I visited a company that runs travelling robotics courses for technical colleges. It builds and mends its own teaching rigs. It wants five a year of a table-top soft robot arm: a light folding truss worked by air, with one elbow and a three-finger gripper. Students watch it unfold, lift a ball and collapse again.

What they need:
- Straight, at least 210 mm from the arm's root to the palm.
- It grips a soft 45 mm ball of up to 20 g and lifts it at least 100 mm.
- Limp with the air off, stiff with it on. On its stand it should fold to 60 % of its working length or less.
- Their air trolley has three regulated outlets, 0 to 0.4 MPa, for 4 mm tube. Nothing electric on the arm, because students handle it.
- It stands on any table without clamps. The stand fits in 250 x 150 x 300 mm without hoses, and the whole rig weighs no more than 1.2 kg.
- Room to lead one more 4 mm tube along each folding section, for their own experiments.
- Used and stored indoors, 10 to 30 °C, for a few thousand strokes a year.
- Their staff mend it with hand tools.

They would pay for about 300 euros of parts and labour for each arm, without the trolley. At five a year there is no money for tooling.

Our shop turns, mills, welds, cuts sheet by laser, works wood and foam, bends wire and tube, and prints rigid plastics and resin, but not rubbery ones. Outside we have moulders, founders, gear cutters and platers, and dealers in pneumatics, fasteners and sheet rubber.

# The design

I start with the weights, because air at this size doesn't give much force. I allow 70 g for each of two folding sections, 15 g for the gripper and 20 g for the ball. Two triangular cells of 102 mm between frames, 22 mm to the elbow's pin and 12 mm to the palm make 238 mm. The ball's centre is another 25 mm ahead.

**Stiff with air, limp without**

A strut with a middle hinge and a latch would stay stiff, but venting wouldn't release it. So I make each strut of loose tubular beads, about 22, 44 and 22 mm long, threaded on an air muscle: a silicone tube in an aramid braid that swells and shortens under pressure. It clamps the beads end to end. Vented, it lets them rock on their rims, and the cell folds.

One muscle for each strut would mean six muscles and twelve sealed ends, and the frames would still need fastening. One muscle threaded through seventeen of the truss's eighteen edges has two ends and takes one air outlet. It holds the frames together too, so neither beads nor corners need screws.

A 5 mm muscle pulls 42 N at 0.4 MPa, and nothing once it has shortened by 20 %. I allow 11.5 % for slack between the beads, which leaves 42 x (1 - 0.115/0.2) = 18 N on a strut. With the arm held level, the weights put 0.24 N m on the base frame. Over the truss's 38 mm depth that is 6 N, shared by the two upper struts, so the joints stay shut. The cells have no diagonals, so the weight also tries to fold them, at worst over the length of all three beads, with 1.7 N x 88 mm = 0.15 N m. The six joints that would open in a cell resist with 6 x 18 N x 4.5 mm = 0.49 N m.

The muscle swells to 9 mm, which sets the beads' bore; 13 mm outside leaves 2 mm of wall. Twelve corners join the edges. Inside them the passages from edge to edge bend at 6.5 mm radius over round saddles, so the braid isn't dragged over an edge at every stroke. Where the muscle has to jump outside from corner to corner, a stopper ring with a 4.6 mm hole pinches it, and its swelling outside the ring anchors it. Most struts carry eyelets with 4.5 mm holes. One guides the gripper's air tube, and the others are free for the customer's own.

Beads, rings and the separate corners are printed in PLA. It is stiff, cheap and safe at 30 °C, and it needs no mould. Beads print upright, so their rims come out square. Separate corners print with the strut's face on the bed, and their lying bores have flat tops that need no support.

**An elbow that moves while the cells are locked**

I could run the locking muscle through the hinge as its pin. But then the pressure that stiffens the cells would clamp the elbow as well. Instead that muscle passes the elbow in a free loop, and a lug on the inner cell turns in a fork on the outer one, on a 3 x 20 mm steel dowel.

With the outer cell level, the load at the pin is 70 g at 51 mm, 15 g at 115 mm and 20 g at 139 mm: 0.079 N m. A 3 mm muscle pulls 42 x (3/5)² = 15 N. Doubled over a 7.2 mm lever, with 30 % lost to friction, it gives 0.15 N m. Sixty degrees take up 7.5 mm, and I reckon the pull at 7.5 % shortening, which leaves 0.095 N m. A single strand would give 0.048 and fail.

The strands need length to shorten in. They start behind the lug's piece, pass over the fork and turn back in a horn 56 mm ahead of the pin. The horn is part of the fork, so folding the cell doesn't change the muscle's length. Fork, horn and two corners are one print in tough resin, made horn upward. The lug's piece prints on its side, with the layers along the lug, and its wings lie on the neighbouring corners so that it can't roll. The other two beads of that frame are square, for broader end faces.

The fork's pocket stops the lug at 0 and 60 degrees. The pin is pressed into one cheek, and a punch through a 2 mm hole drives it out again.

**Three fingers on one outlet**

The last outlet has to close all three fingers, so they must open by themselves. A one-piece soft moulding would do that, but five a year can't pay for a mould. I cut a Y-shaped strip by laser from thermoplastic polyurethane sheet of 95 Shore A, and add printed PLA ribs and tips. One 1.8 mm muscle runs out and back along each finger, 3.25 mm above the middle of the strip.

With the same friction it gives 25 N mm a finger open and 11 N mm fully curled. Taking 44 MPa for the rubber, a 1.5 mm strip curled through 150 degrees uses 4.5 N mm. A 2 mm strip would use 10.6 and leave almost nothing. The ball needs 0.2 N x 25 mm = 5 N mm and the finger's own weight a little more, about 6 in all. I estimate 9 are left at the ball's size.

The gripper stands on a printed seat with a saddle for each of the end frame's three beads. The frame closes round it, and two cable ties draw it in.

**A stand heavy enough for the arm**

The arm slopes down 33 degrees from a foam block, 200 x 110 x 260 mm. Arm and ball tip it forward with up to 0.27 N m. Packing foam of 30 kg/m³ would weigh 170 g and resist with 0.17 N m, so it would fall over. Foam of 150 kg/m³ weighs 860 g and resists with 0.84 N m.

The base frame's low corner has a square spike, 7 x 7 x 30 mm, pressed into a round 7 mm hole. A 1 mm stainless wire holds the top bead 28 mm higher, with 0.27/0.028 = 9.6 N, and a wooden dowel spreads that over the back of the block.

**Air lines, and the order of building**

The locking muscle is its own supply line and leaves to the side. The other two tubes run along the middle of the inner cell and through the block, with a loop of slack behind it, and are tied to the dowel so that a tug ends there. All three lines end in bought push-in unions. Each muscle's end goes over a stem and is whipped with aramid twine set in glue. The plugs and inlets are printed in resin, which suits their fine passages and barbs.

The gripper is built first, and the end frame is laid round its seat. Then the inner cell is laid out, the fork is pinned to it, and the outer cell and the gripper follow. The locking muscle is threaded and whipped next, and the elbow's muscle after it. Last come spike, wire and tubes.

**What holds and what doesn't**

- Reach: met, 238 mm against 210.
- Lift: to be tested. Sixty degrees raise the ball by about 138 mm, with 0.095 N m at the end of the stroke against 0.079, but the locking muscle's loop and the air tube bend with the elbow, and their stiffness isn't in that sum. Too little left would call for a thicker elbow muscle. At the lowest point the ball's underside is still about 54 mm above the table, so the ball has to be handed up or set on a small stand. Whether that suits the lessons is still to be asked.
- Grip on 20 g: to be tested. The margin rests on my figures for friction and rubber.
- Limp and stiff, and unfolding by air alone: to be tested. All rest on my 11.5 % for slack, and the 18 N on a strut leaves out friction in the corners.
- Folding to 60 %: missed. The outer cell goes from 102 to 47 mm, but the inner one gets only to 71 mm before the elbow muscle's air inlet and tube crowd its low strut, with the block close behind, so root to palm, measured along the arm, folds to 152 of 238 mm, or 64 %. So that inlet must move out of the low strut's way and the base must stand further from the block, until the inner cell folds to 55 mm: 55 + 22 + 47 + 12 = 136 mm, or 57 %. How far each must move has to be worked out, and the price is more pull on the wire. The model below doesn't have this change yet, and the arm can't be released until it does.
- Three outlets at 0.4 MPa, nothing electric: met, with one 4 mm line to each muscle.
- Stand: met, about 213 x 110 x 260 mm with its dowel and tie, of 250 x 150 x 300. It resists tipping with 0.84 N m against 0.27.
- Mass: met, below 1,100 g of 1,200 by estimate: block 860, arm 155, unions, dowel and wire about 20.
- Extra tube: met. All three inner struts and one outer strut have free eyelets with 4.5 mm holes.
- 10 to 30 °C: met by the PLA, which softens only near 55 °C. The strip stiffens toward 10 °C, so the grip has to be tested cold too.
- A few thousand strokes a year: to be tested, above all the braid at the rings and at the outer ports, which have no saddles yet.
- Hand tools: partly met. A broken bead costs a whipped end and a rethreading. The first ribs and the air connector are pushed into the gripper's seat, in holes 0.05 mm too tight, and filed until they just go in. Glue there would cost new pieces with every worn strip or gripper muscle, and the socket's 1.3 mm wall and the 2 mm ribs are too thin for screws. Whether the push fits hold against the fingers' pull and a tug on the tube has to be tested.
- Cost: not costed. Parts and labour must be added up against the 300 euros before release. Printing without moulds, the cut strip and the single locking muscle serve it.

The elbow has no brake and no angle sensor. Pressure alone holds it, and full pressure drives it on to the fork's roof. Thrown hard against that roof, the fork may see about 21 MPa across its layers. In PLA I expect them to bear 25, which is too little margin for a brittle print among students. So the fork is printed in a tough resin that I expect to bear about 40 in every direction, and that still needs a test. The 5 g that it adds stay within the 70 g for the section. A throttle in the air line wouldn't do, because an arm held down under pressure and let go would still be thrown. At full fold the gripper's air connector passes the low strut by only about 2 mm. Limp beads may stray that far, and if they touch it, it must point further aside.

design.py (build123d, millimetres) builds the pieces and their assembly, and ends with product, the parts list, where each made piece names the folder of its shop programs. Its other words: bodies: what moves as one, the first standing still; joins: how the copies of a body hold; joints: a tree, each at 0 in the pose drawn; flexible: thin and springy; stops: copies that meet at the end of a range; loops: pins that close a linkage; cables: drawn only; order: each copy with the way it comes from, and how far; show: about six seconds of the product at work; set: formed after fitting; limbs: a latch, tab or flap that bends as part of its piece; yearly: how many are made in a year; spec: the ratings, loads, sizes and flows of such a product; drives: what moves each axis; tools: tool points with their payload. Part 1 of 2:

FILE: design.py
"""Deployable pneumatic truss arm: two cells of printed beads on one air muscle, an elbow hinge and a three-finger gripper."""

import math
from itertools import combinations

from build123d import *


# Beads
BEAD_D = 13
BORE = 9
RIM = 0.4  # chamfer at the ends of a bead, and on other small edges
SHORT = 22
LONG = 44
FRAME_BEAD = 20
SQUARE_EDGE = 1
COLLAR_D = 14
EYELET_D = 8.5
EYELET_HOLE = 4.5  # the 4 mm air tube slides in it
EYELET_T = 2.4
EYELET_NECK_R = 0.8
EYELET_BLEND = 0.7
EYELET_OUT = 11  # from the strut's axis
EYELET_ASIDE = 28  # degrees that those of the lowest strut hang aside

# Nodes
NODE = 14  # thickness, and width of each port face
NODE_REACH = 12  # from the corner to the port face of a frame edge
NODE_NOSE = 8.5  # from the corner to the outer flat
NOSE_BEVEL = (7, 3)  # the small facet beside the strut: where it leaves that face, and its length
NODE_EDGE = 0.6  # chamfer along its flanks
CHAMBER_D = 9.6  # where the bores meet
PORT_D = 7.5
FACET = 5.5  # from the corner to the facet that carries the outer port
FACET_TURN = 38
FACET_TILT = 30
SADDLE_R = 6.5  # the passages bend on this radius, so that the muscle lies on round saddles
ROOT_BEVEL = (4.4, 9)  # the bevel of the root frame's corners: where it leaves the back face, and its length
ROOT_AIM = (-75, -5)  # turn and tilt of the root node's port: it faces the loop from the inner cell, which so needs no bend at the ring
ROOT_PAD = 9  # from the corner to the face of the pad that carries that port
FOOT_TURN = 60  # the foot node's port is in its side face, so that the muscle stays clear of the block
HEEL = (0, 9)  # the foot node's heel: where it starts on the back face, and its height
SPIKE = (7, 30)  # square, on the heel: its corners bite into a round hole of this size in the foam. Width and length
SPIKE_POINT = (1.5, 5)
SPIKE_UP = 4  # above the base frame's low corner

# Cells
SIDE = FRAME_BEAD + 2 * NODE_REACH
HEIGHT = SIDE * math.sin(math.radians(60))
CELL = NODE + 2 * SHORT + LONG
KNEE = (NODE / 2 + SHORT, NODE / 2 + SHORT + LONG)  # the two ends of a long bead
PIVOT = BEAD_D / 2  # a bead rocks on the edge of its rim
FOLD = {"inner": 90, "outer": 120}  # 120 halves a cell; the block stops the inner one sooner. Limp beads fold any way, here as one parallelogram

# Stopper rings
RING_D = 10.5
RING_T = 2.6
THIN_RING_T = 1
RING_HOLE = 4.6  # it pinches the 5 mm muscle, and so stays where it is set when that is vented
RING_EDGE = 0.3
STRUT_RING_D = 12.4
SPIGOT_PLAY = 0.4
SPIGOT_L = 1.6

# Hinge: one lug in a fork, on a steel pin. The locking muscle passes it by, so it turns freely while the cells are locked
LEAF = 22  # from the inner cell's end frame to the pin
LUG_W = 8
LUG_H = 9
HINGE_PLAY = 0.3
ROOF_EDGE = 1.7  # the pocket's roof starts so far ahead of the pin, with a blunt edge that prints as a bridge
PIN = (3, 20)  # dowel pin ISO 2338
PIN_HOLE = 3.1  # drilled: the pin passes the fork's far cheek, and the lug runs on it
PIN_SEAT = 2.97  # reamed: a dry press fit in the near cheek
SEAT_OVER = 0.5  # the seat runs on so far past the pin
DRILL_POINT = 0.6  # the length of a drill's point, in radii
ACCESS_D = 4  # the pin goes in through the fork's far corner
KNOCK_OUT_D = 2  # and a punch through the near corner drives it out again
LEAF_SHOULDER = 5.5  # height of the leaf's back
LEAF_CREST = (3, 9)
LEAF_NOSE = (10, 1)
WING_W = 26  # wings lie on both faces of the nodes and keep the leaf from rolling
WING_T = 2.75
WING_TOP = 2.5
WING_ROOT = 1.5
WING_PLAY = 0.25
TAB_DROP = 12  # the rear wings reach down as a tab that anchors the elbow muscle
TAB_CORNER = 3
TAB_HOLE = 3.2
STRAND_Y = 6.5  # the elbow muscle's two strands, under the leaf and over the fork
PULLEY_GROOVE = (0.8, 1.7)  # depth and radius of the fork's grooves
STRAND_GAP = 3  # a strand bends from this far before the fork
HORN_AT = 56  # from the pin to the middle of the bight. The horn lies between the upper struts, and ends short of the folded arm's finger tips
HORN_W = 6  # its neck, between the strands
HORN_H = 8
HORN_RIDGE = ((3, 7), (2, 6))  # the neck's top runs back onto the fork's roof and props it: its crest and its foot
HORN_FLARE = (11, 4)  # its head widens from so far behind the bight's middle to so far
HORN_NOSE = 14
BIGHT_R = 9
TUNNEL_D = 5  # the muscle swells to 4.5 mm in it

# Muscles. The locking one is drawn under pressure; the thin ones are drawn at rest
PULL = 42  # newtons from the 5 mm size at 0.4 MPa and full length; the thin ones are taken to pull in proportion to their section
FREE_SHORTENING = 0.2  # the pull has fallen to nothing here
SHORTENING = {"locking": 0.115, "elbow": 0.075, "gripper": 0.11}  # at the end of each one's stroke
KEPT = 0.7  # the share that friction in beads, grooves and ribs leaves
SIZES = {"locking": 5, "elbow": 3, "gripper": 1.8}
SWOLLEN = 9  # the locking muscle where it is free
IN_BEAD = BORE - 0.2
NECK = RING_HOLE  # pinched by a ring, or by its own second pass through a node
MUSCLE_WALL = 1  # silicone tube and braid as one wall
SHOULDER = 1.4  # length over which it swells
CLEAR_OF = 0.4  # it starts to swell this far from a ring or a bead's end
CORNER_R = 6  # bend radii in a node
STRUT_R = 9
PORT_R = 3
ROOT_R = 5
DODGE = 1.9  # one pass gives way to the other by this much
INTO_STRUT = 19  # the length that lies in a frame reaches so far along a strut
BELLY_R = 52
BASE_LOOP = (12, 8, 23, 5)  # an outside loop: from a ring to its first corner, the radius there, and its belly out from the frame's edge and off the frame
ELBOW_LOOP = (10, 7, 23, 3)
END_LOOP = (7, 5, 23, 7)
CROSSING = ((0, -45, -23), (0.2, 0.3, -0.9))  # the middle of the loop from cell to cell and its heading, in the outer cell
END_LEAN = (-0.2, -0.5, 0.85)  # the plugged end stands up from its ring this way
END_BEND = 1.1  # and bends this far from it
BULGE_D = 12  # the bulge in the tail
BULGE_L = (4, 14)  # at its crest and at its foot
BULGE_AT = 57  # along the tail's long straight
TAIL_LEAD = (7, 12)  # straight out of the ring, and the first bend's radius
TAIL = ((23, -58, 223, 40), (23, -172, 158, 60), (10, -200, 4.5, 35), (-60, -180, 4.5, 0))  # x, y, z and bend radius
TAIL_TAPER = 4
ELBOW_MUSCLE = SIZES["elbow"]
FINGER_MUSCLE = 2.2  # the 1.8 mm size, over its slack braid
THIN_WALL = 0.5
TUBE_D = 4
TUBE_BORE = 2.5
TUBE_AIM = (-1, 0.1, -0.35)  # their heading out of the base frame
TUBE_Z = (-14, -15, -15)  # where the tubes pass the root, elbow and base frames

FINGER_W = 10
STRIP_T = 1.5
CROTCH_R = 2
PALM_R = 8  # flat as far as the first rib
REST_R = 190
RIBS = (8, 22, 42, 62)
RIB_T = 2
RIB_H = 6.5
RIB_CORNER_R = 2.5
RIB_HOLE = 3
ANCHOR_HOLE = 2  # the first rib pinches the muscle, which swells on both sides of it, so that no finger can draw on another's stroke
TENON_W = 3  # each rib's tenon passes through a slot in the strip
BUTTON = (0.4, 0.3, 1.5)  # and is buttoned behind it, over a ramp of 30 degrees: barb, land and height
ANCHOR_DEPTH = 3.5  # the first ribs' tenons go on into the seat
TIP = (76, 82)
TIP_H = 7
TIP_WALL = 1  # a tip is a cap on the strip's end, where the muscle's bight keeps it
TIP_FLOOR = 1.5
TIP_GRIP = 0.2  # its pocket is so much narrower than the strip, and grips it by the edges
TIP_PLAY = 0.3  # and so much thicker, so that the strip doesn't prise its back wall off
GROOVE = (3.4, 3.2)  # depth and width
MUSCLE_Y = 2.3
MUSCLE_Z = 4
FINGER_ROOT = 29
FINGER_CLOSE = 100
GRIP_AT = 25  # the middle of what is held, ahead of the hub
HUB_HOLE = 7
HUB_OUT = 12  # from the end frame to the back of the hub
HUB_BEND = 6  # the muscle's radius from the first rib down into the seat
HUB_DIVE = (0, -1, -6)  # it dives toward this point, and so passes under the plugged end
GRIPPER_SPIN = -12

# The gripper's seat fills the end frame's window, with a saddle for each of the three beads
SEAT_SIDE = 8.5  # from its axis to a side
SEAT_CORNER = 11.4  # and to a corner, short of the node
SEAT_EDGE_R = 1.5
SEAT_BACK = 6.5  # behind the frame's middle
SADDLE_PLAY = 0.1  # the ties draw it out
SEAT_BORE = 3.8
SEAT_BEND = 8  # the muscle's radius from the seat's axis into the socket
SOCKET_D = 8.6
THROAT = (2.6, 1.5)  # the muscle's whipping pulls against it: bore and length
PUSH_FIT = 0.05  # the connector's spigot and the first ribs' tenons are so much thicker than their holes. Filed to fit, they pull out again
MORTISE_GAP = 0.2  # at the sides of those tenons, where the seat's walls are thin
TIE_W = 2.5  # cable tie 2.5 x 100
TIE_T = 1
TIE_HEAD = (5, 4.7, 3.6)
TIE_PLAY = 0.3
TIE_WEB = 1.2  # of the seat, between a saddle and its tie

# Plugs and inlet connectors. Each end of a muscle is pushed over a barbed stem and whipped down on it with thread, which is then soaked in glue
OUTSIDE = {"locking": SIZES["locking"], "elbow": ELBOW_MUSCLE, "gripper": FINGER_MUSCLE}
WALL = {"locking": MUSCLE_WALL, "elbow": THIN_WALL, "gripper": THIN_WALL}
HEAD_D = {"locking": 5.4, "elbow": 4.6, "gripper": 3.4}
HEAD_L = {"locking": 5.4, "elbow": 4.6, "gripper": 1.4}  # the gripper's is short, to clear the end that dives into the seat
STEM_L = {"locking": 6, "elbow": 6, "gripper": 4}
WHIPPING_D = {"locking": 6, "elbow": 5, "gripper": 3.4}  # wider than the hole in the ring, tab or rib that it pulls against
STRETCH = 0.2  # a stem is so much thicker than the muscle's bore
BARB = 0.15
SQUEEZED = 0.7  # the share of its wall that the muscle keeps under the whipping
LEAD_IN = 0.3
TUBE_BARB = (0.25, 7)  # the 4 x 2.5 air tube goes on this barb: its height, and the length of its stem
INLET_D = 8.4
INLET_L = 12
COLLAR_L = 3  # the elbow's inlet is only a collar, to clear the folding cell
INLET_EDGE = 1.2
INLET_BORE = {"locking": 1.2, "elbow": 0.8, "gripper": 1}
NEEDLE = (1.4, 1, 10)  # the gripper's inlet has a steel stem, for resin so thin would snap: outside, bore and length
NEEDLE_SEAT = 1.6
INLET_SPIGOT = (6, 4)  # the gripper's connector is pushed into the seat by it
INLET_AT = 14.5  # from the middle of the end frame to that connector's body
INLET_WAY = (33, 5)  # it points aside, past the folding low strut and toward the near strut's eyelet, and a little up
UNION = (10, 26)  # push-in union for 4 mm tube: its body
UNION_SLEEVE = (6, 31)
UNION_BUTTON = (9, 1)
UNION_BEHIND = 60  # the three unions lie on the table behind the block
UNION_Y = (-120, 0, 20)

# Block, of foam of 150 kg a cubic metre, so that its weight carries the arm, and wire
BLOCK_L = 200
BLOCK_H = 260
SLAB_T = 55
SLAB_R = 2
BLOCK_SEAM = -20
DUCT_D = 10  # one for the two air tubes and one for the wire
DUCT_AT = 8  # behind the base frame
DUCT_Z = 215
WIRE_D = 1
WIRE_UP = 8.5  # the upper leg above the middle of the top bead
WIRE_BEND = 1.5
WIRE_SLOPE = 75
WIRE_LAY = 0.55  # each end lies so far from the middle of the twist
TWIST = (3, 12)  # turns and length, folded back toward the block
TUBE_TIE_Y = 14  # both tubes are tied to the toggle here
TUBE_LOOP = (45, 55)  # between duct and tie they loop so far back and aside; that slack feeds the folds and the elbow
TOGGLE = (8, 40, 1)

BASE_AT = (33, 0, 230)
DROOP = 33
ELBOW = 38
ELBOW_MOST = 60  # the lug meets the fork's roof here, and its sill when the cells are in line

X, Y, Z = Vector(1, 0, 0), Vector(0, 1, 0), Vector(0, 0, 1)
CORNER = {"A": Vector(0, -SIDE / 2, 0), "B": Vector(0, SIDE / 2, 0), "C": Vector(0, 0, -HEIGHT)}
MIDDLE = Vector(0, 0, -HEIGHT / 3)
INNER = Pos(BASE_AT) * Rot(0, DROOP, 0)
OUTER = INNER * Pos(CELL + LEAF, 0, 0) * Rot(0, -ELBOW, 0)
ALONG_Z = (Align.CENTER, Align.CENTER, Align.MIN)


def polar(radius, degrees):
    return radius * math.cos(math.radians(degrees)), radius * math.sin(math.radians(degrees))


def seat(origin, z_dir, x_dir=None):
    return Plane(origin=origin, z_dir=z_dir, x_dir=x_dir).location


def put(place, point):
    return (place * Pos(point)).position


def aim(place, way):
    return put(place, way) - place.position


# ---------------------------------------------------------------- beads


def mouths(part):
    """The edges where holes open in flat faces."""
    return [edge for face in part.faces().filter_by(GeomType.PLANE) for wire in face.inner_wires() for edge in wire.edges()]


def bead(length, eyelet_at=None):
    with BuildPart() as part:
        Cylinder(BEAD_D / 2, length, align=ALONG_Z)
        Hole(BORE / 2)
        chamfer(part.edges().filter_by(GeomType.CIRCLE), RIM)
        if eyelet_at is not None:
            with BuildSketch(Plane.XY.offset(eyelet_at)) as eyelet:
                Circle(COLLAR_D / 2)
                with Locations((EYELET_OUT, 0)):
                    Circle(EYELET_D / 2)
                fillet(eyelet.vertices().filter_by(lambda v: abs(v.Y) > 0.1), EYELET_NECK_R)
                with Locations((EYELET_OUT, 0)):
                    Circle(EYELET_HOLE / 2, mode=Mode.SUBTRACT)
                Circle((BORE + BEAD_D) / 4, mode=Mode.SUBTRACT)
            collar = extrude(amount=EYELET_T, mode=Mode.PRIVATE)
            add(collar.fillet(EYELET_BLEND, collar.edges().filter_by(GeomType.CIRCLE)))
    return part.part


def make_short_bead():
    return bead(SHORT)


def make_short_eyelet_bead():
    return bead(SHORT, 0)


def make_ring_bead():
    """Shorter by the stopper ring that lies between it and its node."""
    return bead(SHORT - THIN_RING_T)


def make_ring_eyelet_bead():
    """The ring bead with an eyelet."""
    return bead(SHORT - THIN_RING_T, 0)


def make_long_bead():
    return bead(LONG)


def make_long_eyelet_bead():
    return bead(LONG, (LONG - EYELET_T) / 2)


def make_frame_bead():
    return bead(FRAME_BEAD)


def make_square_bead():
    with BuildPart() as part:
        Box(BEAD_D, BEAD_D, FRAME_BEAD, align=ALONG_Z)
        chamfer(part.edges().filter_by(Axis.Z), SQUARE_EDGE)
        Hole(BORE / 2)
        chamfer(mouths(part), RIM)
    return part.part


# ---------------------------------------------------------------- nodes and rings


def facet_way(turn, tilt):
    flat, back = polar(1, tilt)
    return Vector(*polar(flat, turn), -back)


# A node's outer port: its heading, and the distance of its face from the corner
LEFT = (facet_way(FACET_TURN, FACET_TILT), FACET)
RIGHT = (facet_way(-FACET_TURN, FACET_TILT), FACET)
ROOT_PORT = (facet_way(*ROOT_AIM), ROOT_PAD)
FOOT_PORT = (facet_way(FOOT_TURN, 0), NODE / 2)


def lying_bore(r=BORE / 2):
    """Flat-topped, so that it prints without support"""
    with BuildSketch() as bore:
        Circle(r)
        Polygon(polar(r, 45), (r * math.tan(math.radians(22.5)), r), (-r * math.tan(math.radians(22.5)), r), polar(r, 135), align=None)
    return bore.sketch


def nose_bevel(start, length, side):
    """A facet from the strut's face (side 1) or the back face (-1) to the outer flat."""
    return Plane((start, 0, side * NODE / 2), z_dir=(length, 0, side * (NODE_NOSE - start)))


def node(cut, port=None, edges=(150, -150), heel=False, up=-Z, pad=0):
    """A corner of a cell: x points outward and z along the strut; the frame's edges leave at 60 degrees to each other. up: as it is printed."""
    half, ways = NODE / 2, [Vector(polar(1, angle)) for angle in edges]
    with BuildPart() as part:
        with BuildSketch() as wedge:
            shoulder = Vector(*polar(NODE_REACH, 150)) + Vector(*polar(half, 60))
            nose = (NODE - NODE_NOSE) * math.tan(math.radians(30))
            Polygon((NODE_NOSE, nose), shoulder, (-NODE_REACH / math.cos(math.radians(30)), 0), (shoulder.X, -shoulder.Y), (NODE_NOSE, -nose), align=None)
            chamfer(wedge.vertices().sort_by(Axis.X)[0], 2 * RIM)
        extrude(amount=half, both=True)
        flanks = part.edges().filter_by(Plane.XY).filter_by(lambda e: shoulder.X < e.center().X < NODE_NOSE - RIM)
        chamfer(flanks.group_by(Axis.Z)[-1] if heel else flanks, NODE_EDGE)
        if heel:
            with BuildSketch(Plane.XY.offset(-half)):
                add(wedge.sketch)
                split(bisect_by=Plane.YZ.offset(HEEL[0]))
            extrude(amount=-HEEL[1])
        if pad:  # it rises from the printer's bed, and so needs no support
            with BuildSketch(Plane((0, 0, 0), x_dir=up.cross(port), z_dir=port)):
                Circle(RING_D / 2)
                Rectangle(RING_D, NODE, align=(Align.CENTER, Align.MAX))
            extrude(amount=pad)
            Box(2 * NODE, 2 * (shoulder.Y - NODE_EDGE), NODE, mode=Mode.INTERSECT)  # flush with the strut's face, and the shoulders beside the loop are broken
        for facet in (cut, nose_bevel(*NOSE_BEVEL, 1)):
            split(bisect_by=facet, keep=Keep.BOTTOM)
        Sphere(CHAMBER_D / 2, mode=Mode.SUBTRACT)
        Cylinder(BORE / 2, NODE, align=ALONG_Z, mode=Mode.SUBTRACT)
        if port:
            with Locations(Plane((0, 0, 0), z_dir=port)):
                Cylinder(PORT_D / 2, NODE, align=ALONG_Z, mode=Mode.SUBTRACT)
        for way in ways:
            with BuildSketch(Plane((0, 0, 0), x_dir=up.cross(way), z_dir=way)):
                add(lying_bore())
            extrude(amount=NODE, mode=Mode.SUBTRACT)
        chamfer(mouths(part), LEAD_IN)
        for a, b in combinations([Z, *ways], 2):  # saddles
            angle = a.get_angle(b)
            start = a * SADDLE_R / math.tan(math.radians(angle / 2))
            with BuildSketch(Plane(start, z_dir=a)):
                Circle(IN_BEAD / 2)
            revolve(axis=Axis(start + (b - a * a.dot(b)).normalized() * SADDLE_R, b.cross(a)), revolution_arc=180 - angle, mode=Mode.SUBTRACT)
    return part.part


def faceted_node(way, face):
    return node(Plane(way * face, z_dir=way), way)


def make_left_node():
    return faceted_node(*LEFT)


def make_right_node():
    with BuildPart() as part:
        add(make_left_node())
        mirror(about=Plane.XZ, mode=Mode.REPLACE)
    return part.part


def make_root_node():
    """The outer cell's low corner. The muscle comes in through a pad on its near flank."""
    way, face = ROOT_PORT
    return node(nose_bevel(*ROOT_BEVEL, -1), way, pad=face)


def make_foot_node():
    """The base frame's low corner. Its heel lies flat on the block and props the arm; its spike takes the weight, and keeps the arm from swinging or sliding"""
    way, up, (width, length), (taper, point) = facet_way(0, 90 - DROOP), facet_way(0, 180 - DROOP), SPIKE, SPIKE_POINT
    sole = Plane(way * put(INNER, CORNER["C"]).X + up * SPIKE_UP, x_dir=up, z_dir=way)
    with BuildPart() as part:
        add(node(sole, FOOT_PORT[0], heel=True))
        with BuildSketch(sole):
            Rectangle(width, width)
        extrude(amount=length - point)
        for at, size in ((length - point, width), (length, width - 2 * taper)):
            with BuildSketch(sole.offset(at)):
                Rectangle(size, size)
        loft()
    return part.part


def ring(thickness, d=RING_D, seat_d=PORT_D):
    with BuildPart() as part:
        Cylinder(d / 2, thickness, align=ALONG_Z)
        with BuildSketch():
            Circle((seat_d - SPIGOT_PLAY) / 2)
        extrude(amount=-SPIGOT_L)
        Hole(RING_HOLE / 2)
        chamfer(part.faces().sort_by(Axis.Z)[0].outer_wire().edges(), RING_EDGE)
        chamfer(part.faces().sort_by(Axis.Z)[-1].edges(), RING_EDGE)
    return part.part


def make_stopper_ring():
    return ring(RING_T)


def make_thin_stopper_ring():
    return ring(THIN_RING_T)


def make_strut_ring():
    """A stopper ring between a node and a bead: centred in the bead's bore, and as wide as its rim."""
    return ring(THIN_RING_T, STRUT_RING_D, BORE)


# ---------------------------------------------------------------- hinge


ON_BEAD = (BEAD_D + ELBOW_MUSCLE) / 2  # the elbow muscle's radius round the leaf
LEVER = ON_BEAD - PULLEY_GROOVE[0]  # and round the fork
STRAND_RISE = math.degrees(math.asin((ON_BEAD + LEVER) / LEAF))
WING = NODE / 2 + WING_PLAY
STRAND_FALL = math.degrees(math.asin(LEVER / HORN_AT))
STRAND_RUN = math.sqrt(HORN_AT**2 - LEVER**2)  # from the fork's groove to the bight
HORN = Pos(HORN_AT, 0, 0) * Rot(0, STRAND_FALL, 0)  # the middle of the bight, in the plane of both strands
BRIDGE_TOP = (BEAD_D / 2 - NODE / 2 * math.sin(math.radians(STRAND_FALL))) / math.cos(math.radians(STRAND_FALL))  # the fork's top runs on from its crest along the strands, and so backs the roof that stops the lug


def make_hinge_leaf():
    """The top bead of the inner cell's end frame, with the lug. The elbow muscle pulls against its tab and rises round its underside."""
    half, face, end = BEAD_D / 2, FRAME_BEAD / 2, WING_W / 2
    with BuildPart() as part:
        with BuildSketch(Plane.XZ):
            Circle(half)
            Polygon((-WING, -half), (0, -half), polar(half, STRAND_RISE - 90), LEAF_NOSE, LEAF_CREST, (-WING, LEAF_SHOULDER), align=None)
        extrude(amount=face, both=True)
        with BuildSketch(Plane.XY.offset(-half)):  # front wings
            Polygon((0, face - WING_ROOT), (WING + WING_T, face - WING_ROOT), (WING + WING_T, end), (WING, end), (WING, face), (0, face), align=None)
            mirror(about=Plane.XZ)
        extrude(amount=half + WING_TOP)
        with BuildSketch(Plane.YZ.offset(-WING)) as tab:  # rear wings and tab
            with Locations((0, -TAB_DROP)):
                Rectangle(WING_W, TAB_DROP + LEAF_SHOULDER, align=(Align.CENTER, Align.MIN))
            chamfer(tab.vertices().group_by(Axis.Y)[0], TAB_CORNER)
            with Locations((-STRAND_Y, -ON_BEAD), (STRAND_Y, -ON_BEAD)):
                Circle(TAB_HOLE / 2, mode=Mode.SUBTRACT)
        extrude(amount=-WING_T)
        with BuildSketch(Plane.XZ), Locations((LEAF, 0)):  # lug
            Circle(LUG_H / 2)
            Rectangle(LEAF, LUG_H, align=(Align.MAX, Align.CENTER))
        extrude(amount=LUG_W / 2, both=True)
        with BuildSketch(Plane.XZ):
            Circle(BORE / 2)
            with Locations((LEAF, 0)):
                Circle(PIN_HOLE / 2)
        extrude(amount=face, both=True, mode=Mode.SUBTRACT)
        chamfer([edge for edge in mouths(part) if abs(edge.arc_center.Z) < RIM], LEAD_IN)
    return part.part


def horn():
    """It stands on the fork, so the elbow muscle keeps its length when the cell folds. The muscle turns back in a tunnel through its head, and can't slip off when it is slack"""
    (start, full), face, radius = HORN_FLARE, FRAME_BEAD / 2, BIGHT_R + (TUNNEL_D - ELBOW_MUSCLE) / 2
    with BuildPart() as part:
        with BuildSketch(Plane(HORN)):
            Circle(HORN_NOSE)
            Polygon((-start, HORN_W / 2), (-start, -HORN_W / 2), (-full, -face), (HORN_NOSE, -face), (HORN_NOSE, face), (-full, face), align=None, mode=Mode.INTERSECT)
        extrude(amount=HORN_H / 2, both=True)
        with BuildSketch(Plane.XZ):
            top, bottom = (put(HORN, (-start, 0, side * HORN_H / 2)) for side in (1, -1))
            Polygon(*HORN_RIDGE, (BEAD_D / 2 - RIM, HORN_H / 2), (BEAD_D / 2 - RIM, -HORN_H / 2), (bottom.X, bottom.Z), (top.X, top.Z), align=None)
        extrude(amount=HORN_W / 2, both=True)
        with BuildSketch(Plane(HORN * seat(-Y * radius, X))):
            Circle(TUNNEL_D / 2)
        revolve(axis=Axis(HORN.position, aim(HORN, Z)), revolution_arc=180, mode=Mode.SUBTRACT)
        with Locations(*[HORN * seat(Y * y, -X) for y in (radius, -radius)]):
            Cylinder(TUNNEL_D / 2, start, align=ALONG_Z, mode=Mode.SUBTRACT)
    return part.part


def make_hinge_fork():
    """The top edge of the outer cell's root frame, in one piece with its two corners and the horn. Its grooved cheeks are the elbow muscle's pulley; sill and roof of its pocket stop the lug."""
    half, side, lug, face = BEAD_D / 2, NODE / 2, LUG_H / 2, FRAME_BEAD / 2
    depth, radius = PULLEY_GROOVE
    with BuildPart() as part:
        with BuildSketch(Plane.XZ):  # cheeks, sill and bridge; the backs of the cheeks slope down to the sill
            Circle(half)
            Polygon((-side, -side), (side, -side), (side, BRIDGE_TOP), polar(half, 90 - STRAND_FALL), polar(half, 135), (-side, half * math.sqrt(2) - side), align=None)
        extrude(amount=face, both=True)
        with BuildSketch(Plane.XZ):  # pocket
            add(lying_bore(lug + HINGE_PLAY), rotation=-90)
            for angle in (0, -ELBOW_MOST / 2, -ELBOW_MOST):
                Rectangle(NODE, LUG_H, rotation=angle, align=(Align.MAX, Align.CENTER))
            Rectangle(ROOF_EDGE, side, align=(Align.MIN, Align.MIN))
        extrude(amount=LUG_W / 2 + HINGE_PLAY, both=True, mode=Mode.SUBTRACT)
        slope = Plane(Rot(0, -45, 0) * seat(Z * (half - depth + radius), X, Y))  # the grooves come up the slope and run on over the crest
        with BuildSketch(slope) as grooves, Locations((STRAND_Y, 0), (-STRAND_Y, 0)):
            Circle(radius)
        extrude(amount=-side, mode=Mode.SUBTRACT)
        revolve(grooves.sketch.faces(), axis=Axis.Y, revolution_arc=45 + STRAND_FALL, mode=Mode.SUBTRACT)
        for k in "AB":  # and across the bridge toward the horn's head
            with BuildSketch(Plane(Rot(0, STRAND_FALL, 0) * seat(Z * (half - depth + radius) + aside(k, STRAND_Y), X, Y))):
                Circle(radius)
            extrude(amount=side, dir=(at_horn(k, -HORN_FLARE[1]) - on_fork(k)).normalized(), mode=Mode.SUBTRACT)
        add(horn())
        with Locations(ROOT.node("A")):
            corner = add(node(nose_bevel(*ROOT_BEVEL, -1), edges=(150,), up=Z))
        mirror(corner, about=Plane.XZ)
        with BuildSketch():  # the pin's way right through: access, far cheek, seat with its shoulder, knock-out hole
            way_r, far_r, seat_r, out_r, end, cheek = ACCESS_D / 2, PIN_HOLE / 2, PIN_SEAT / 2, KNOCK_OUT_D / 2, PIN[1] / 2, -LUG_W / 2 - HINGE_PLAY
            Polygon((0, -SIDE), (out_r, -SIDE), (out_r, -end - SEAT_OVER - DRILL_POINT * (seat_r - out_r)), (seat_r, -end - SEAT_OVER), (seat_r, cheek - LEAD_IN), (seat_r + LEAD_IN, cheek), (far_r, cheek),
                    (far_r, end), (way_r, end + way_r - far_r), (way_r, SIDE), (0, SIDE), align=None)
        revolve(axis=Axis.Y, mode=Mode.SUBTRACT)
    return part.part


def make_hinge_pin():
    d, length = PIN
    with BuildPart() as part:
        Cylinder(d / 2, length, align=ALONG_Z)
        chamfer(part.edges().filter_by(GeomType.CIRCLE), LEAD_IN)
    return part.part


# ---------------------------------------------------------------- gripper

CURL_AXIS = Axis((PALM_R, 0, REST_R), (0, -1, 0))
SEAT = OUTER * seat(MIDDLE + X * CELL, X, Y)  # in the end frame's window: z ahead, y up
SADDLES = {"Frame bead-7": 210, "Frame bead-8": 90, "Frame bead-6": 330}  # the beads' bearings round the seat
TIED = ("Frame bead-7", "Frame bead-8")
HUB = Pos(0, 0, HUB_OUT) * Rot(0, 0, GRIPPER_SPIN - 90)
GRIPPER = SEAT * HUB
SOCKET_WAY = (-Z).rotate(Axis.X, INLET_WAY[1]).rotate(Axis.Y, INLET_WAY[0])
SPIGOT_AT = INLET_AT - INLET_SPIGOT[1]


def curl(s):
    return math.degrees((s - PALM_R) / REST_R)


def on_finger(s):
    """The back of a finger at s from the hub: x along it, z toward the ribs."""
    return Pos(PALM_R, 0, REST_R) * Rot(0, -curl(s), 0) * Pos(0, 0, -REST_R)


def across_finger(s):
    return Plane(on_finger(s) * Plane.YZ.location)


SPINE = seat((0, 0, 0), (1, 1, 1), (2, -1, -1))  # with the hub along the diagonal, and seen down it, the fingers line up with x, y and z
STRIP_END = TIP[1] - TIP_FLOOR


def star(reach):
    """The strip's outline in the flat, as far as reach from the hub."""
    with BuildSketch() as outline:
        with PolarLocations(reach / 2, 3):
            Rectangle(reach, FINGER_W)
        fillet(outline.vertices().sort_by_distance((0, 0, 0))[:3], CROTCH_R)
    return outline.sketch


def make_gripper_spine():
    """The Y-shaped strip, with a slot for each rib."""
    with BuildPart() as finger:
        with BuildSketch(across_finger(PALM_R)):
            Rectangle(FINGER_W, STRIP_T, align=(Align.CENTER, Align.MIN))
        revolve(axis=CURL_AXIS, revolution_arc=curl(STRIP_END))
    with BuildPart() as strip:
        with BuildSketch():
            add(star(PALM_R))
            Circle(HUB_HOLE / 2, mode=Mode.SUBTRACT)
        extrude(amount=STRIP_T)
        with PolarLocations(0, 3):
            add(finger.part)
            with Locations(*[on_finger(s) for s in RIBS]):
                Box(RIB_T, TENON_W, 4 * STRIP_T, mode=Mode.SUBTRACT)
    with BuildPart() as part, Locations(SPINE):
        add(strip.part)
    return part.part


def rib(hole, tenon):
    """It stands across the strip, whose back is at y = 0. tenon: one flank of it, from the strip's face downward."""
    with BuildPart() as part:
        with BuildSketch() as outline:
            with Locations((0, STRIP_T)):
                Rectangle(FINGER_W, RIB_H - STRIP_T, align=(Align.CENTER, Align.MIN))
            fillet(outline.vertices().group_by(Axis.Y)[-1], RIB_CORNER_R)
            Polygon(*tenon[::-1], *[(-x, y) for x, y in tenon], align=None)
            with Locations((-MUSCLE_Y, MUSCLE_Z), (MUSCLE_Y, MUSCLE_Z)):
                Circle(hole / 2, mode=Mode.SUBTRACT)
        extrude(amount=RIB_T / 2, both=True)
    return part.part


def make_finger_rib():
    half, (barb, land, height) = TENON_W / 2, BUTTON
    return rib(RIB_HOLE, [(half, STRIP_T), (half, 0), (half + barb, 0), (half + barb, -land), (half - LEAD_IN, -height)])


def make_anchor_rib():
    """The first rib of a finger. Its tenon is pushed tight into the seat, and so pins the strip to it."""
    half = TENON_W / 2
    return rib(ANCHOR_HOLE, [(half, STRIP_T), (half, LEAD_IN - ANCHOR_DEPTH), (half - LEAD_IN, -ANCHOR_DEPTH)])


def make_finger_tip():
    """The muscle turns back in the groove across its end."""
    length, width, back = TIP[1] - TIP[0], FINGER_W + 2 * TIP_WALL, TIP_PLAY + TIP_WALL
    with BuildPart() as part:
        with BuildSketch() as outline:
            with Locations((0, -back)):
                Rectangle(width, TIP_H + back, align=(Align.CENTER, Align.MIN))
            fillet(outline.vertices(), RIM)
            with Locations((-MUSCLE_Y, MUSCLE_Z), (MUSCLE_Y, MUSCLE_Z)):
                Circle(RIB_HOLE / 2, mode=Mode.SUBTRACT)
        extrude(amount=length)
        with BuildSketch(), Locations((0, STRIP_T)):
            Rectangle(FINGER_W - TIP_GRIP, STRIP_T + TIP_PLAY, align=(Align.CENTER, Align.MAX))
        extrude(amount=length - TIP_FLOOR, mode=Mode.SUBTRACT)
        chamfer(ShapeList(mouths(part)).filter_by(GeomType.LINE), LEAD_IN)
        with Locations((0, MUSCLE_Z, length)):
            Box(width, GROOVE[1], 2 * GROOVE[0], mode=Mode.SUBTRACT)
    return part.part


def tie_band(play=0):
    """Round a frame bead and the web behind its saddle; x points from the seat's axis to the bead."""
    with BuildPart() as part:
        with BuildSketch(Plane.XZ), Locations((HEIGHT / 3 - TIE_WEB / 2, 0)):
            d = BEAD_D + 2 * (TIE_T + play)
            SlotOverall(d + TIE_WEB, d)
            SlotOverall(BEAD_D + TIE_WEB, BEAD_D, mode=Mode.SUBTRACT)
        extrude(amount=TIE_W / 2 + play, both=True)
    return part.part


def make_cable_tie():
    """Closed round a frame bead and through the gripper's seat, with its tail cut off."""
    with BuildPart() as part:
        add(tie_band())
        with Locations((HEIGHT / 3, 0, (BEAD_D + TIE_T) / 2)):
            Box(*TIE_HEAD, align=ALONG_Z)
    return part.part


def make_gripper_seat():
    """The end frame closes round its three saddles, so the gripper can neither roll, tilt nor slide. The hub lies on its face, and its socket holds the air connector"""
    (throat, throat_l), spigot_r, whipping_at = THROAT, (INLET_SPIGOT[0] - PUSH_FIT) / 2, SPIGOT_AT - STEM_L["gripper"]
    socket, mouth = seat((0, 0, 0), SOCKET_WAY), INLET_AT - LEAD_IN
    with BuildPart() as part:
        with BuildSketch(Plane.XY.offset(HUB_OUT)) as outline:
            RegularPolygon(SEAT_SIDE, 3, major_radius=False, rotation=-90)
            RegularPolygon(SEAT_CORNER, 3, major_radius=False, rotation=90, mode=Mode.INTERSECT)
            fillet(outline.vertices(), SEAT_EDGE_R)
        extrude(amount=-HUB_OUT - SEAT_BACK)
        chamfer(part.faces().sort_by(Axis.Z)[-1].edges(), LEAD_IN)
        with Locations(socket):
            Cylinder(SOCKET_D / 2, mouth, align=ALONG_Z)
        for bead_name, bearing in SADDLES.items():
            with Locations(Rot(0, 0, bearing)):
                with Locations(seat(X * HEIGHT / 3, Y)):
                    Cylinder(BEAD_D / 2 + SADDLE_PLAY, FRAME_BEAD, mode=Mode.SUBTRACT)
                if bead_name in TIED:
                    add(tie_band(TIE_PLAY), mode=Mode.SUBTRACT)
        with Locations(HUB), PolarLocations(RIBS[0], 3):  # mortises for the first ribs
            Box(RIB_T - PUSH_FIT, TENON_W + 2 * MORTISE_GAP, 2 * (ANCHOR_DEPTH + LEAD_IN), mode=Mode.SUBTRACT)
        with BuildLine() as passage:  # the muscle's way from the hub to the socket
            FilletPolyline(Z * HUB_OUT, (0, 0, 0), SOCKET_WAY * (whipping_at - throat_l), radius=SEAT_BEND)
        with BuildSketch(Plane.XY.offset(HUB_OUT)):
            Circle(SEAT_BORE / 2)
        sweep(path=passage.wire(), mode=Mode.SUBTRACT)
        with Locations((0, 0, HUB_OUT)):
            Cone(SEAT_BORE / 2 - RIM / 4, HUB_HOLE / 2, HUB_OUT - TIE_W, align=(Align.CENTER, Align.CENTER, Align.MAX), mode=Mode.SUBTRACT)
        with BuildSketch(Plane(socket * Plane.XZ.location)):  # throat, room for the whipping, and the spigot's bore
            floor = SPIGOT_AT - LEAD_IN
            Polygon((0, whipping_at - 2 * throat_l), (throat / 2, whipping_at - 2 * throat_l), (throat / 2, whipping_at), (SEAT_BORE / 2, whipping_at), (SEAT_BORE / 2, floor),
                    (spigot_r, floor), (spigot_r, mouth - LEAD_IN), (spigot_r + LEAD_IN, mouth), (0, mouth), align=None)
        revolve(axis=Axis((0, 0, 0), SOCKET_WAY), mode=Mode.SUBTRACT)
    return part.part


# ---------------------------------------------------------------- muscles


def muscle(route, wall=MUSCLE_WALL):
    """A hollow muscle along stations (point, diameter, bend radius). It swells or narrows on the straights."""
    with BuildPart() as part:
        start = route[0][0]
        for (a, d0, _), (b, d1, radius), after in zip(route, route[1:], [*route[2:], None]):
            way = (b - a).normalized()
            onward = (after[0] - b).normalized() if after else way
            turn = way.get_angle(onward) if radius else 0
            back = radius * math.tan(math.radians(turn / 2))
            length = (b - start).dot(way) - back
            assert length > 0.01, (b, length)
            with BuildSketch(Plane(seat(start, way) * Plane.XZ.location)):
                Polygon((d0 / 2 - wall, 0), (d0 / 2, 0), (d1 / 2, length), (d1 / 2 - wall, length), align=None)
            revolve(axis=Axis(start, way))
            start = b + onward * back
            if turn > 0.01:
                hinge = way.cross(onward).normalized()
                with BuildSketch(Plane(b - way * back, z_dir=way, x_dir=hinge)):
                    Circle(d1 / 2)
                    Circle(d1 / 2 - wall, mode=Mode.SUBTRACT)
                revolve(axis=Axis(b - way * back + hinge.cross(way) * radius, hinge), revolution_arc=turn)
    return part.part


class Frame:
    """A triangle of nodes, and the ways of the locking muscle through it.

    toward: 1 if its struts leave along +x. ports: each corner's outer port, if it has one. thin: the corners with a thin stopper ring.
    """

    def __init__(self, place, toward, ports, thin=""):
        self.place, self.strut_way, self.ports, self.thin = place, X * toward, dict(zip(CORNER, ports)), thin

    def node(self, k):
        return seat(CORNER[k], self.strut_way, (CORNER[k] - MIDDLE).normalized())

    def port(self, k):
        return aim(self.node(k), self.ports[k][0])

    def face(self, k):
        return self.ports[k][1]

    def ring(self, k):
        return self.place * seat(CORNER[k] + self.port(k) * self.face(k), self.port(k))

    def bead(self, k, to):
        way = (CORNER[to] - CORNER[k]).normalized()
        return self.place * seat(CORNER[k] + way * NODE_REACH, way, X)

    def outside(self, k, more=0):
        """On a port's axis, beyond the face of its ring."""
        return CORNER[k] + self.port(k) * (self.face(k) + (THIN_RING_T if k in self.thin else RING_T) + more)

    def strut(self, k):
        """From inside the strut up to the node."""
        neck = NODE / 2 + THIN_RING_T + SPIGOT_L + CLEAR_OF
        return [(CORNER[k] + self.strut_way * s, d, 0) for s, d in ((INTO_STRUT, IN_BEAD), (neck + SHOULDER, IN_BEAD), (neck, NECK))]

    def edge(self, k, to):
        way = (CORNER[to] - CORNER[k]).normalized()
        neck = NODE_REACH - CLEAR_OF
        return [(CORNER[k] + way * s, size, 0) for s, size in ((neck, NECK), (neck + SHOULDER, IN_BEAD), (SIDE - neck - SHOULDER, IN_BEAD), (SIDE - neck, NECK))]

    def corner(self, k, radius=CORNER_R):
        return [(CORNER[k], NECK, radius)]

    def dodge(self, k, to):
        """From the port to an edge, past the pass that joins the strut to the other edge."""
        way = (CORNER[to] - CORNER[k]).normalized()
        other = next(CORNER[n] - CORNER[k] for n in CORNER if n not in (k, to)).normalized()
        aside = -(other + self.strut_way)
        aside = (aside - way * aside.dot(way)).normalized() * DODGE
        return [(CORNER[k] + self.port(k) * (self.face(k) - SPIGOT_L), NECK, PORT_R), (CORNER[k] + way + aside, NECK, PORT_R), (CORNER[k] + way * (NODE_REACH - 2), NECK, PORT_R)]

    def swell(self, k):
        """Out through the ring, where its swelling anchors it; inside the node it is drawn thin"""
        return [(self.outside(k), NECK, 0), (self.outside(k, SHOULDER), SWOLLEN, 0)]

    def jump(self, k, to, reach, radius, out, ahead):
        """The free loop from one port to the next."""
        middle = (CORNER[k] + CORNER[to]) / 2
        belly = middle + (middle - MIDDLE).normalized() * out - self.strut_way * ahead
        return [*self.swell(k), (self.outside(k, reach), SWOLLEN, radius), (belly, SWOLLEN, BELLY_R), (self.outside(to, reach), SWOLLEN, radius), *self.swell(to)[::-1]]


BASE = Frame(INNER, 1, (LEFT, RIGHT, FOOT_PORT), thin="A")
ELBOW_FRAME = Frame(INNER * Pos(CELL, 0, 0), -1, (RIGHT, LEFT, RIGHT))
ROOT = Frame(OUTER, 1, (None, None, ROOT_PORT), thin="C")
END = Frame(OUTER * Pos(CELL, 0, 0), -1, (LEFT, LEFT, RIGHT))
FRAMES = (BASE, ELBOW_FRAME, ROOT, END)


def make_base_muscle():
    """From the inlet ring through the top edge, round the outside loop and up the near edge into the near strut."""
    f = BASE
    return muscle([f.swell("A")[0], *f.dodge("A", "B"), *f.edge("A", "B"), *f.dodge("B", "A")[::-1], *f.jump("B", "C", *BASE_LOOP), *f.dodge("C", "A"), *f.edge("C", "A"), *f.corner("A", STRUT_R), *f.strut("A")[::-1]])


def round_frame(f, k, to):
    """From one strut through a frame's edge into the next strut."""
    return muscle([*f.strut(k), *f.corner(k, STRUT_R), *f.edge(k, to), *f.corner(to, STRUT_R), *f.strut(to)[::-1]])


def make_base_return_muscle():
    return round_frame(BASE, "B", "C")


def make_elbow_frame_return_muscle():
    """From the near strut through both square beads into the far strut."""
    f = ELBOW_FRAME
    return muscle([*f.strut("A"), *f.corner("A", STRUT_R), *f.edge("A", "C"), *f.corner("C"), *f.edge("C", "B"), *f.corner("B", STRUT_R), *f.strut("B")[::-1]])


def make_elbow_frame_muscle():
    """From the lowest strut round the outside loop, through the hinge leaf and out toward the outer cell."""
    f = ELBOW_FRAME
    return muscle([*f.strut("C"), *f.corner("C"), *f.jump("C", "B", *ELBOW_LOOP), *f.dodge("B", "A"), *f.edge("B", "A"), *f.dodge("A", "B")[::-1], *f.swell("A")])


def make_root_muscle():
    """From the loop between the cells in at the root node, and up the near edge into the near strut."""
    f = ROOT
    return muscle([*f.swell("C")[::-1], *f.corner("C", ROOT_R), *f.edge("C", "A"), *f.corner("A", STRUT_R), *f.strut("A")[::-1]])


def make_end_return_muscle():
    return round_frame(END, "A", "B")


def make_root_return_muscle():
    return round_frame(ROOT, "B", "C")


PLUG_WAY = Vector(END_LEAN).normalized()
PLUG_BEND = END.outside("A", END_BEND)
PLUG_UP = PLUG_WAY.dot(END.port("A"))
PLUG_START = PLUG_BEND + PLUG_WAY * ((WHIPPING_D["locking"] / 2 * math.sqrt(1 - PLUG_UP**2) - END_BEND) / PLUG_UP)  # the whipping's rim lies on the ring
PLUG_END = PLUG_START + PLUG_WAY * STEM_L["locking"]


def make_end_muscle():
    """From the lowest strut round the loop behind the gripper, through the end frame's two lower edges and out to the plug."""
    f, d = END, OUTSIDE["locking"]
    end = [(PLUG_BEND, NECK, PORT_R), (PLUG_START, d, 0), (PLUG_END, d, 0)]
    return muscle([*f.strut("C"), *f.corner("C"), *f.jump("C", "B", *END_LOOP), *f.dodge("B", "C"), *f.edge("B", "C"), *f.corner("C"), *f.edge("C", "A"), *f.dodge("A", "C")[::-1], *end])


def make_strut_muscle():
    """Half a strut's length of it, which bends where two beads part."""
    return muscle([(Vector(), IN_BEAD, 0), (Z * (CELL / 2 - INTO_STRUT), IN_BEAD, 0)])


TAIL_POINTS = [Vector(p[:3]) for p in TAIL]
TAIL_WAY = (TAIL_POINTS[-1] - TAIL_POINTS[-2]).normalized()


def make_muscle_tail():
    """The locking muscle is its own supply line."""
    start = [(put(INNER, p), d, r) for p, d, r in (*BASE.swell("A"), (BASE.outside("A", TAIL_LEAD[0]), SWOLLEN, TAIL_LEAD[1]))]
    bends = [(p, SWOLLEN, row[3]) for p, row in zip(TAIL_POINTS, TAIL)]
    way, (crest, foot) = (TAIL_POINTS[1] - TAIL_POINTS[0]).normalized(), BULGE_L
    bulge = [(TAIL_POINTS[0] + way * (BULGE_AT + s / 2), d, 0) for s, d in ((-foot, SWOLLEN), (-crest, BULGE_D), (crest, BULGE_D), (foot, SWOLLEN))]
    end = [(TAIL_POINTS[-1] + TAIL_WAY * (TAIL_TAPER + s), OUTSIDE["locking"], 0) for s in (0, STEM_L["locking"])]
    return muscle([*start, bends[0], *bulge, *bends[1:], *end])


# The elbow muscle is doubled. Its ends are anchored behind the leaf; both strands pass over the fork to its horn, so its pull lifts the outer cell.
# Its second end is whipped with the lug on its sill and the strands just taut: each is then 108 mm long, and shortens by 7.5 mm for the whole lift.
RISE = Vector(*polar(1, STRAND_RISE), 0).rotate(Axis.X, 90)
STRAND_TOP = X * LEAF + RISE.cross(Y) * LEVER - RISE * STRAND_GAP
STRAND_END = Vector(-WING - WING_T - STEM_L["elbow"], 0, -ON_BEAD)


def aside(k, y):
    return Y * math.copysign(y, CORNER[k].Y)


def on_fork(k):
    return put(HORN, aside(k, STRAND_Y) - X * STRAND_RUN)


def at_horn(k, ahead=0):
    return put(HORN, aside(k, BIGHT_R) + X * ahead)


def thin(*stations):
    return muscle([(point, ELBOW_MUSCLE, radius) for point, radius in stations], THIN_WALL)


def make_elbow_muscle():
    """From the fork's near groove round the horn and back to the far one."""
    near, far = ([(on_fork(k), 0), (at_horn(k, -HORN_FLARE[1]), BIGHT_R), (at_horn(k, BIGHT_R), BIGHT_R - RIM / 4)] for k in "AB")
    return thin(*near, *far[::-1])


def strand_end():
    """From a stem through the tab, and round the leaf's underside up to the fork."""
    return thin((STRAND_END, 0), (Vector(ON_BEAD * math.tan(math.radians(STRAND_RISE / 2)), 0, -ON_BEAD), ON_BEAD), (STRAND_TOP, 0))


def make_elbow_muscle_inlet_end():
    return strand_end()


def make_elbow_muscle_plug_end():
    return strand_end()


# The gripper muscle runs out and back along each finger, and crosses to the next one at the hub.
def in_finger(s, side, n=0):
    return put(Rot(0, 0, 120 * n) * on_finger(s), (0, side * MUSCLE_Y, MUSCLE_Z))


def along_finger(end, side, n=0):
    """Stations from the finger's bending point toward end, with one wide bend for its rest curl."""
    lead = (REST_R - MUSCLE_Z) * math.tan(math.radians(curl(end) - curl(FINGER_ROOT)) / 2)
    bend = put(Rot(0, 0, 120 * n) * on_finger(FINGER_ROOT), (lead, side * MUSCLE_Y, MUSCLE_Z))
    return [(in_finger(FINGER_ROOT, side, n), FINGER_MUSCLE, 0), (bend, FINGER_MUSCLE, 0.7 * REST_R)]

def make_finger_muscle():
    turn = TIP[1] - GROOVE[1] / 2
    legs = [[*along_finger(turn, side), (in_finger(turn, side), FINGER_MUSCLE, FINGER_MUSCLE)] for side in (1, -1)]
    return muscle([*legs[0], *legs[1][::-1]], THIN_WALL)


def make_hub_muscle():
    cross = Vector(MUSCLE_Y / math.tan(math.radians(60)), MUSCLE_Y, MUSCLE_Z)
    return muscle([*along_finger(PALM_R, 1), (cross, FINGER_MUSCLE, PALM_R), *along_finger(PALM_R, -1, 1)[::-1]], THIN_WALL)


GRIPPER_PLUG = Vector(PALM_R - RIB_T / 2 - STEM_L["gripper"], -MUSCLE_Y, MUSCLE_Z)


def make_gripper_muscle_inlet_end():
    """From the first finger down through the seat to its connector."""
    down = [(Vector(0, MUSCLE_Y, MUSCLE_Z), HUB_BEND), (Vector(HUB_DIVE), SEAT_BEND), (-Z * HUB_OUT, SEAT_BEND), (put(HUB.inverse(), SOCKET_WAY * SPIGOT_AT), 0)]
    return muscle([*along_finger(PALM_R, 1), *[(p, FINGER_MUSCLE, r) for p, r in down]], THIN_WALL)


def make_gripper_muscle_plug_end():
    return muscle([*along_finger(PALM_R, -1), (GRIPPER_PLUG, FINGER_MUSCLE, 0)], THIN_WALL)


# ---------------------------------------------------------------- plugs and connectors


def barbed(r, barb, root, tip):
    """The flank of a stem from its root to its tip, with one barb half way."""
    middle = (root + tip) / 2
    return [(r, root), (r, middle), (r + barb, middle), (r - LEAD_IN / 3, tip)]


def stem(size, more=0):
    """The flank of the stem in a muscle's end. It points to -z from the face at z = 0 that the muscle is pushed up to."""
    return barbed((OUTSIDE[size] + STRETCH) / 2 - WALL[size] + more, BARB, 0, -STEM_L[size])


def whipping(size):
    """Thread wound tight over the whole stem, up against its head. It squeezes the tube on the barb, and the glue sets it and the braid to one hard collar."""
    with BuildPart() as part:
        with BuildSketch(Plane.XZ):
            Polygon(*stem(size, SQUEEZED * WALL[size]), (WHIPPING_D[size] / 2, -STEM_L[size]), (WHIPPING_D[size] / 2, 0), align=None)
        revolve(axis=Axis.Z)
    return part.part


def make_locking_whipping():
    return whipping("locking")


def make_elbow_whipping():
    return whipping("elbow")


def make_gripper_whipping():
    return whipping("gripper")


def plug(size):
    """A cone head, and a stem that seals the muscle's end."""
    r, length = HEAD_D[size] / 2, HEAD_L[size]
    with BuildPart() as part:
        with BuildSketch(Plane.XZ):
            Polygon((0, -STEM_L[size]), *stem(size)[::-1], (r, 0), (r, length / 4), (0.6 * r, length), (0, length), align=None)
        revolve(axis=Axis.Z)
    return part.part


def make_locking_plug():
    return plug("locking")


def make_elbow_plug():
    return plug("elbow")


def make_gripper_plug():
    return plug("gripper")


def inlet(size, length, muscle_side):
    """A body to hold it by, with a bare barb for the air tube on top."""
    (barb, barb_l), r, bore = TUBE_BARB, INLET_D / 2, INLET_BORE[size] / 2
    with BuildPart() as part:
        with BuildSketch(Plane.XZ):
            tube_side = barbed((TUBE_BORE + STRETCH) / 2, barb, length, length + barb_l)
            Polygon((bore, muscle_side[0][1]), *muscle_side, (r, 0), (r, length - INLET_EDGE), (r - INLET_EDGE, length), *tube_side, (bore, length + barb_l), align=None)
        revolve(axis=Axis.Z)
    return part.part


def make_locking_inlet():
    return inlet("locking", INLET_L, stem("locking")[::-1])


def make_thin_inlet():
    return inlet("elbow", COLLAR_L, stem("elbow")[::-1])


def make_gripper_inlet():
    """The needle is glued into its spigot, down to the shoulder."""
    r, depth, (d, length) = NEEDLE_SEAT / 2, NEEDLE[2] - STEM_L["gripper"], INLET_SPIGOT
    spigot = [(r, depth), (r, LEAD_IN), (r + LEAD_IN, 0), (d / 2 - LEAD_IN, 0), (d / 2, LEAD_IN), (d / 2, length)]
    return inlet("gripper", INLET_L, [(x, z - length) for x, z in spigot])


def make_needle():
    d, bore, length = NEEDLE
    with BuildPart() as part:
        Cylinder(d / 2, length, align=ALONG_Z)
        Hole(bore / 2)
    return part.part


def make_union():
    """Push-in union for 4 mm tube, where a line from the air control is plugged in"""
    with BuildPart() as part:
        for d, length in (UNION, UNION_SLEEVE):
            Cylinder(d / 2, length)
        d, thickness = UNION_BUTTON
        with Locations(*[(0, 0, side * (UNION_SLEEVE[1] - thickness) / 2) for side in (1, -1)]):
            Cylinder(d / 2, thickness)
        Hole(TUBE_D / 2)
    return part.part


# ---------------------------------------------------------------- block


BIGHT = (TOGGLE[0] + WIRE_D) / 2  # the wire's radius round the toggle
TOGGLE_AT = Vector(-BLOCK_L - TOGGLE[0] / 2, 0, BASE_AT[2] + WIRE_UP - BIGHT)
SLAB_Y = BLOCK_SEAM + SLAB_T / 2  # the far slab's middle
DUCTS = [(y - SLAB_Y, z) for y, z in ((DUCT_AT, DUCT_Z), (TOGGLE_AT.Y, TOGGLE_AT.Z))]
SPIKE_AT = (-SLAB_Y, put(INNER, CORNER["C"]).Z + SPIKE_UP)
SPIKE_DEPTH = SPIKE[1] + 2
TUBE_BEHIND = math.sqrt(((TOGGLE[0] + TUBE_D) / 2) ** 2 - (TUBE_D / 2) ** 2)  # the two tubes lie along the back of the toggle


def make_near_slab():
    with BuildPart() as part:
        Box(BLOCK_L, SLAB_T, BLOCK_H, align=(Align.MAX, Align.CENTER, Align.MIN))
        fillet(part.edges().filter_by(Axis.X), SLAB_R)
    return part.part


def make_far_slab():
    with BuildPart() as part:
        add(make_near_slab())
        with Locations(*[Plane.YZ * Pos(duct) for duct in DUCTS]):
            Hole(DUCT_D / 2)
        r, (y, z) = SPIKE[0] / 2, SPIKE_AT
        with BuildSketch(Plane.XY.offset(z)), Locations((0, y)):  # the spike's hole
            Polygon((0, 0), (0, r), (-SPIKE_DEPTH, r), (-SPIKE_DEPTH - DRILL_POINT * r, 0), align=None)
        revolve(axis=Axis((0, y, z), X), mode=Mode.SUBTRACT)
    return part.part


def make_tube_tie():
    """A cable tie round the toggle and both air tubes, so that a tug on the unions ends at the block"""
    with BuildPart() as part:
        with BuildSketch(Plane.XZ):
            for grow, mode in ((TIE_T, Mode.ADD), (0, Mode.SUBTRACT)):
                with BuildSketch(mode=Mode.PRIVATE) as loop:
                    Circle(TOGGLE[0] / 2 + grow)
                    with Locations((-TUBE_BEHIND, TUBE_D / 2), (-TUBE_BEHIND, -TUBE_D / 2)):
                        Circle(TUBE_D / 2 + grow)
                    make_hull()
                add(loop.sketch, mode=mode)
        extrude(amount=TIE_W / 2, both=True)
        with Locations((-TUBE_BEHIND + TIE_T, 0, TUBE_D + TIE_T / 2)):
            Box(*TIE_HEAD, align=ALONG_Z)
    return part.part


HOOK_R = (BEAD_D + WIRE_D) / 2
TWIST_AT = Vector(-WIRE_BEND, 0, WIRE_UP + 2 * WIRE_BEND + WIRE_LAY)


def hook_path(tails=0):
    """From the twist back through the block, round the toggle, forward again and round the top bead."""
    back, mouth, low = TOGGLE_AT.X - BASE_AT[0], -BASE_AT[0], WIRE_UP - 2 * BIGHT
    slope = math.degrees(math.atan2(low, -mouth) + math.asin(HOOK_R / math.hypot(low, mouth)))
    under, front = polar(HOOK_R, -90 - slope), polar(HOOK_R, 90 - WIRE_SLOPE)
    inner, outer, end = TWIST_AT.Z - WIRE_LAY, TWIST_AT.Z + WIRE_LAY, TWIST_AT.X - tails
    knee = (front[0] - (outer - front[1]) / math.tan(math.radians(WIRE_SLOPE)), outer)
    with BuildLine(Plane.XZ) as path:
        Line((end, inner), (0, inner))
        ThreePointArc((0, inner), (WIRE_BEND, WIRE_UP + WIRE_BEND), (0, WIRE_UP))
        Line((0, WIRE_UP), (back, WIRE_UP))
        ThreePointArc((back, WIRE_UP), (back - BIGHT, WIRE_UP - BIGHT), (back, low))
        FilletPolyline((back, low), (mouth, low), under, radius=HOOK_R)
        ThreePointArc(under, (0, -HOOK_R), front)
        FilletPolyline(front, knee, (end, outer), radius=2 * WIRE_BEND)
    return path.wire()


def wire(tails=0):
    path = hook_path(tails)
    with BuildPart() as part:
        with BuildSketch(Plane(path @ 0, z_dir=path % 0)):
            Circle(WIRE_D / 2)
        sweep(path=path)
    return part.part


def make_wire_hook():
    """A hairpin whose bight is pushed through the block's duct. The top bead is sprung into its eye, and its ends are twisted together."""
    turns, length = TWIST
    with BuildPart() as part:
        add(wire())
        with BuildSketch(Plane(TWIST_AT, x_dir=Z, z_dir=-X), mode=Mode.PRIVATE) as ends, Locations((-WIRE_LAY, 0), (WIRE_LAY, 0)):
            Circle(WIRE_D / 2)
        for end in ends.sketch.faces():
            add(Solid.extrude_linear_with_rotation(end, TWIST_AT, -X * length, 360 * turns))
    return part.part


def make_toggle():
    d, length, edge = TOGGLE
    with BuildPart() as part:
        Cylinder(d / 2, length)
        chamfer(part.edges().filter_by(GeomType.CIRCLE), edge)
    return part.part


# ---------------------------------------------------------------- assembly

CELLS = {"inner": INNER, "outer": OUTER}


def on_strut(cell, k, x, way=X, lean=0):
    """A bead's place, with its eyelet hanging down, or leaning aside."""
    side, down = polar(1, 90 - lean)
    return cell * seat(CORNER[k] + X * x, way, (0, side, -down))


# The six ends of the three muscles
LOCKING_INLET = seat(TAIL_POINTS[-1] + TAIL_WAY * (TAIL_TAPER + STEM_L["locking"]), TAIL_WAY)
LOCKING_PLUG = END.place * seat(PLUG_END, PLUG_WAY)
ELBOW_INLET, ELBOW_PLUG = (ELBOW_FRAME.place * seat(STRAND_END + aside(k, STRAND_Y), -X) for k in "AB")
FINGER_INLET, FINGER_END = (SEAT * seat(SOCKET_WAY * at, SOCKET_WAY) for at in (INLET_AT, SPIGOT_AT))
FINGER_PLACES = [GRIPPER * Rot(0, 0, 120 * n) for n in range(3)]
FINGER_PLUG = FINGER_PLACES[1] * seat(GRIPPER_PLUG, -X)
UNIONS = [Vector(-BLOCK_L - UNION_BEHIND, y, UNION[0] / 2) for y in UNION_Y]

if __name__ == "__main__":
    short, short_eyelet = make_short_bead(), make_short_eyelet_bead()
    long_eyelet, frame_bead, square_bead = make_long_eyelet_bead(), make_frame_bead(), make_square_bead()
    left, right, strut_ring = make_left_node(), make_right_node(), make_strut_ring()
    stopper, thin_stopper, strut_muscle = make_stopper_ring(), make_thin_stopper_ring(), make_strut_muscle()
    finger_muscle, hub_muscle, union, cable_tie = make_finger_muscle(), make_hub_muscle(), make_union(), make_cable_tie()
    anchor_rib, finger_rib, finger_tip = make_anchor_rib(), make_finger_rib(), make_finger_tip()
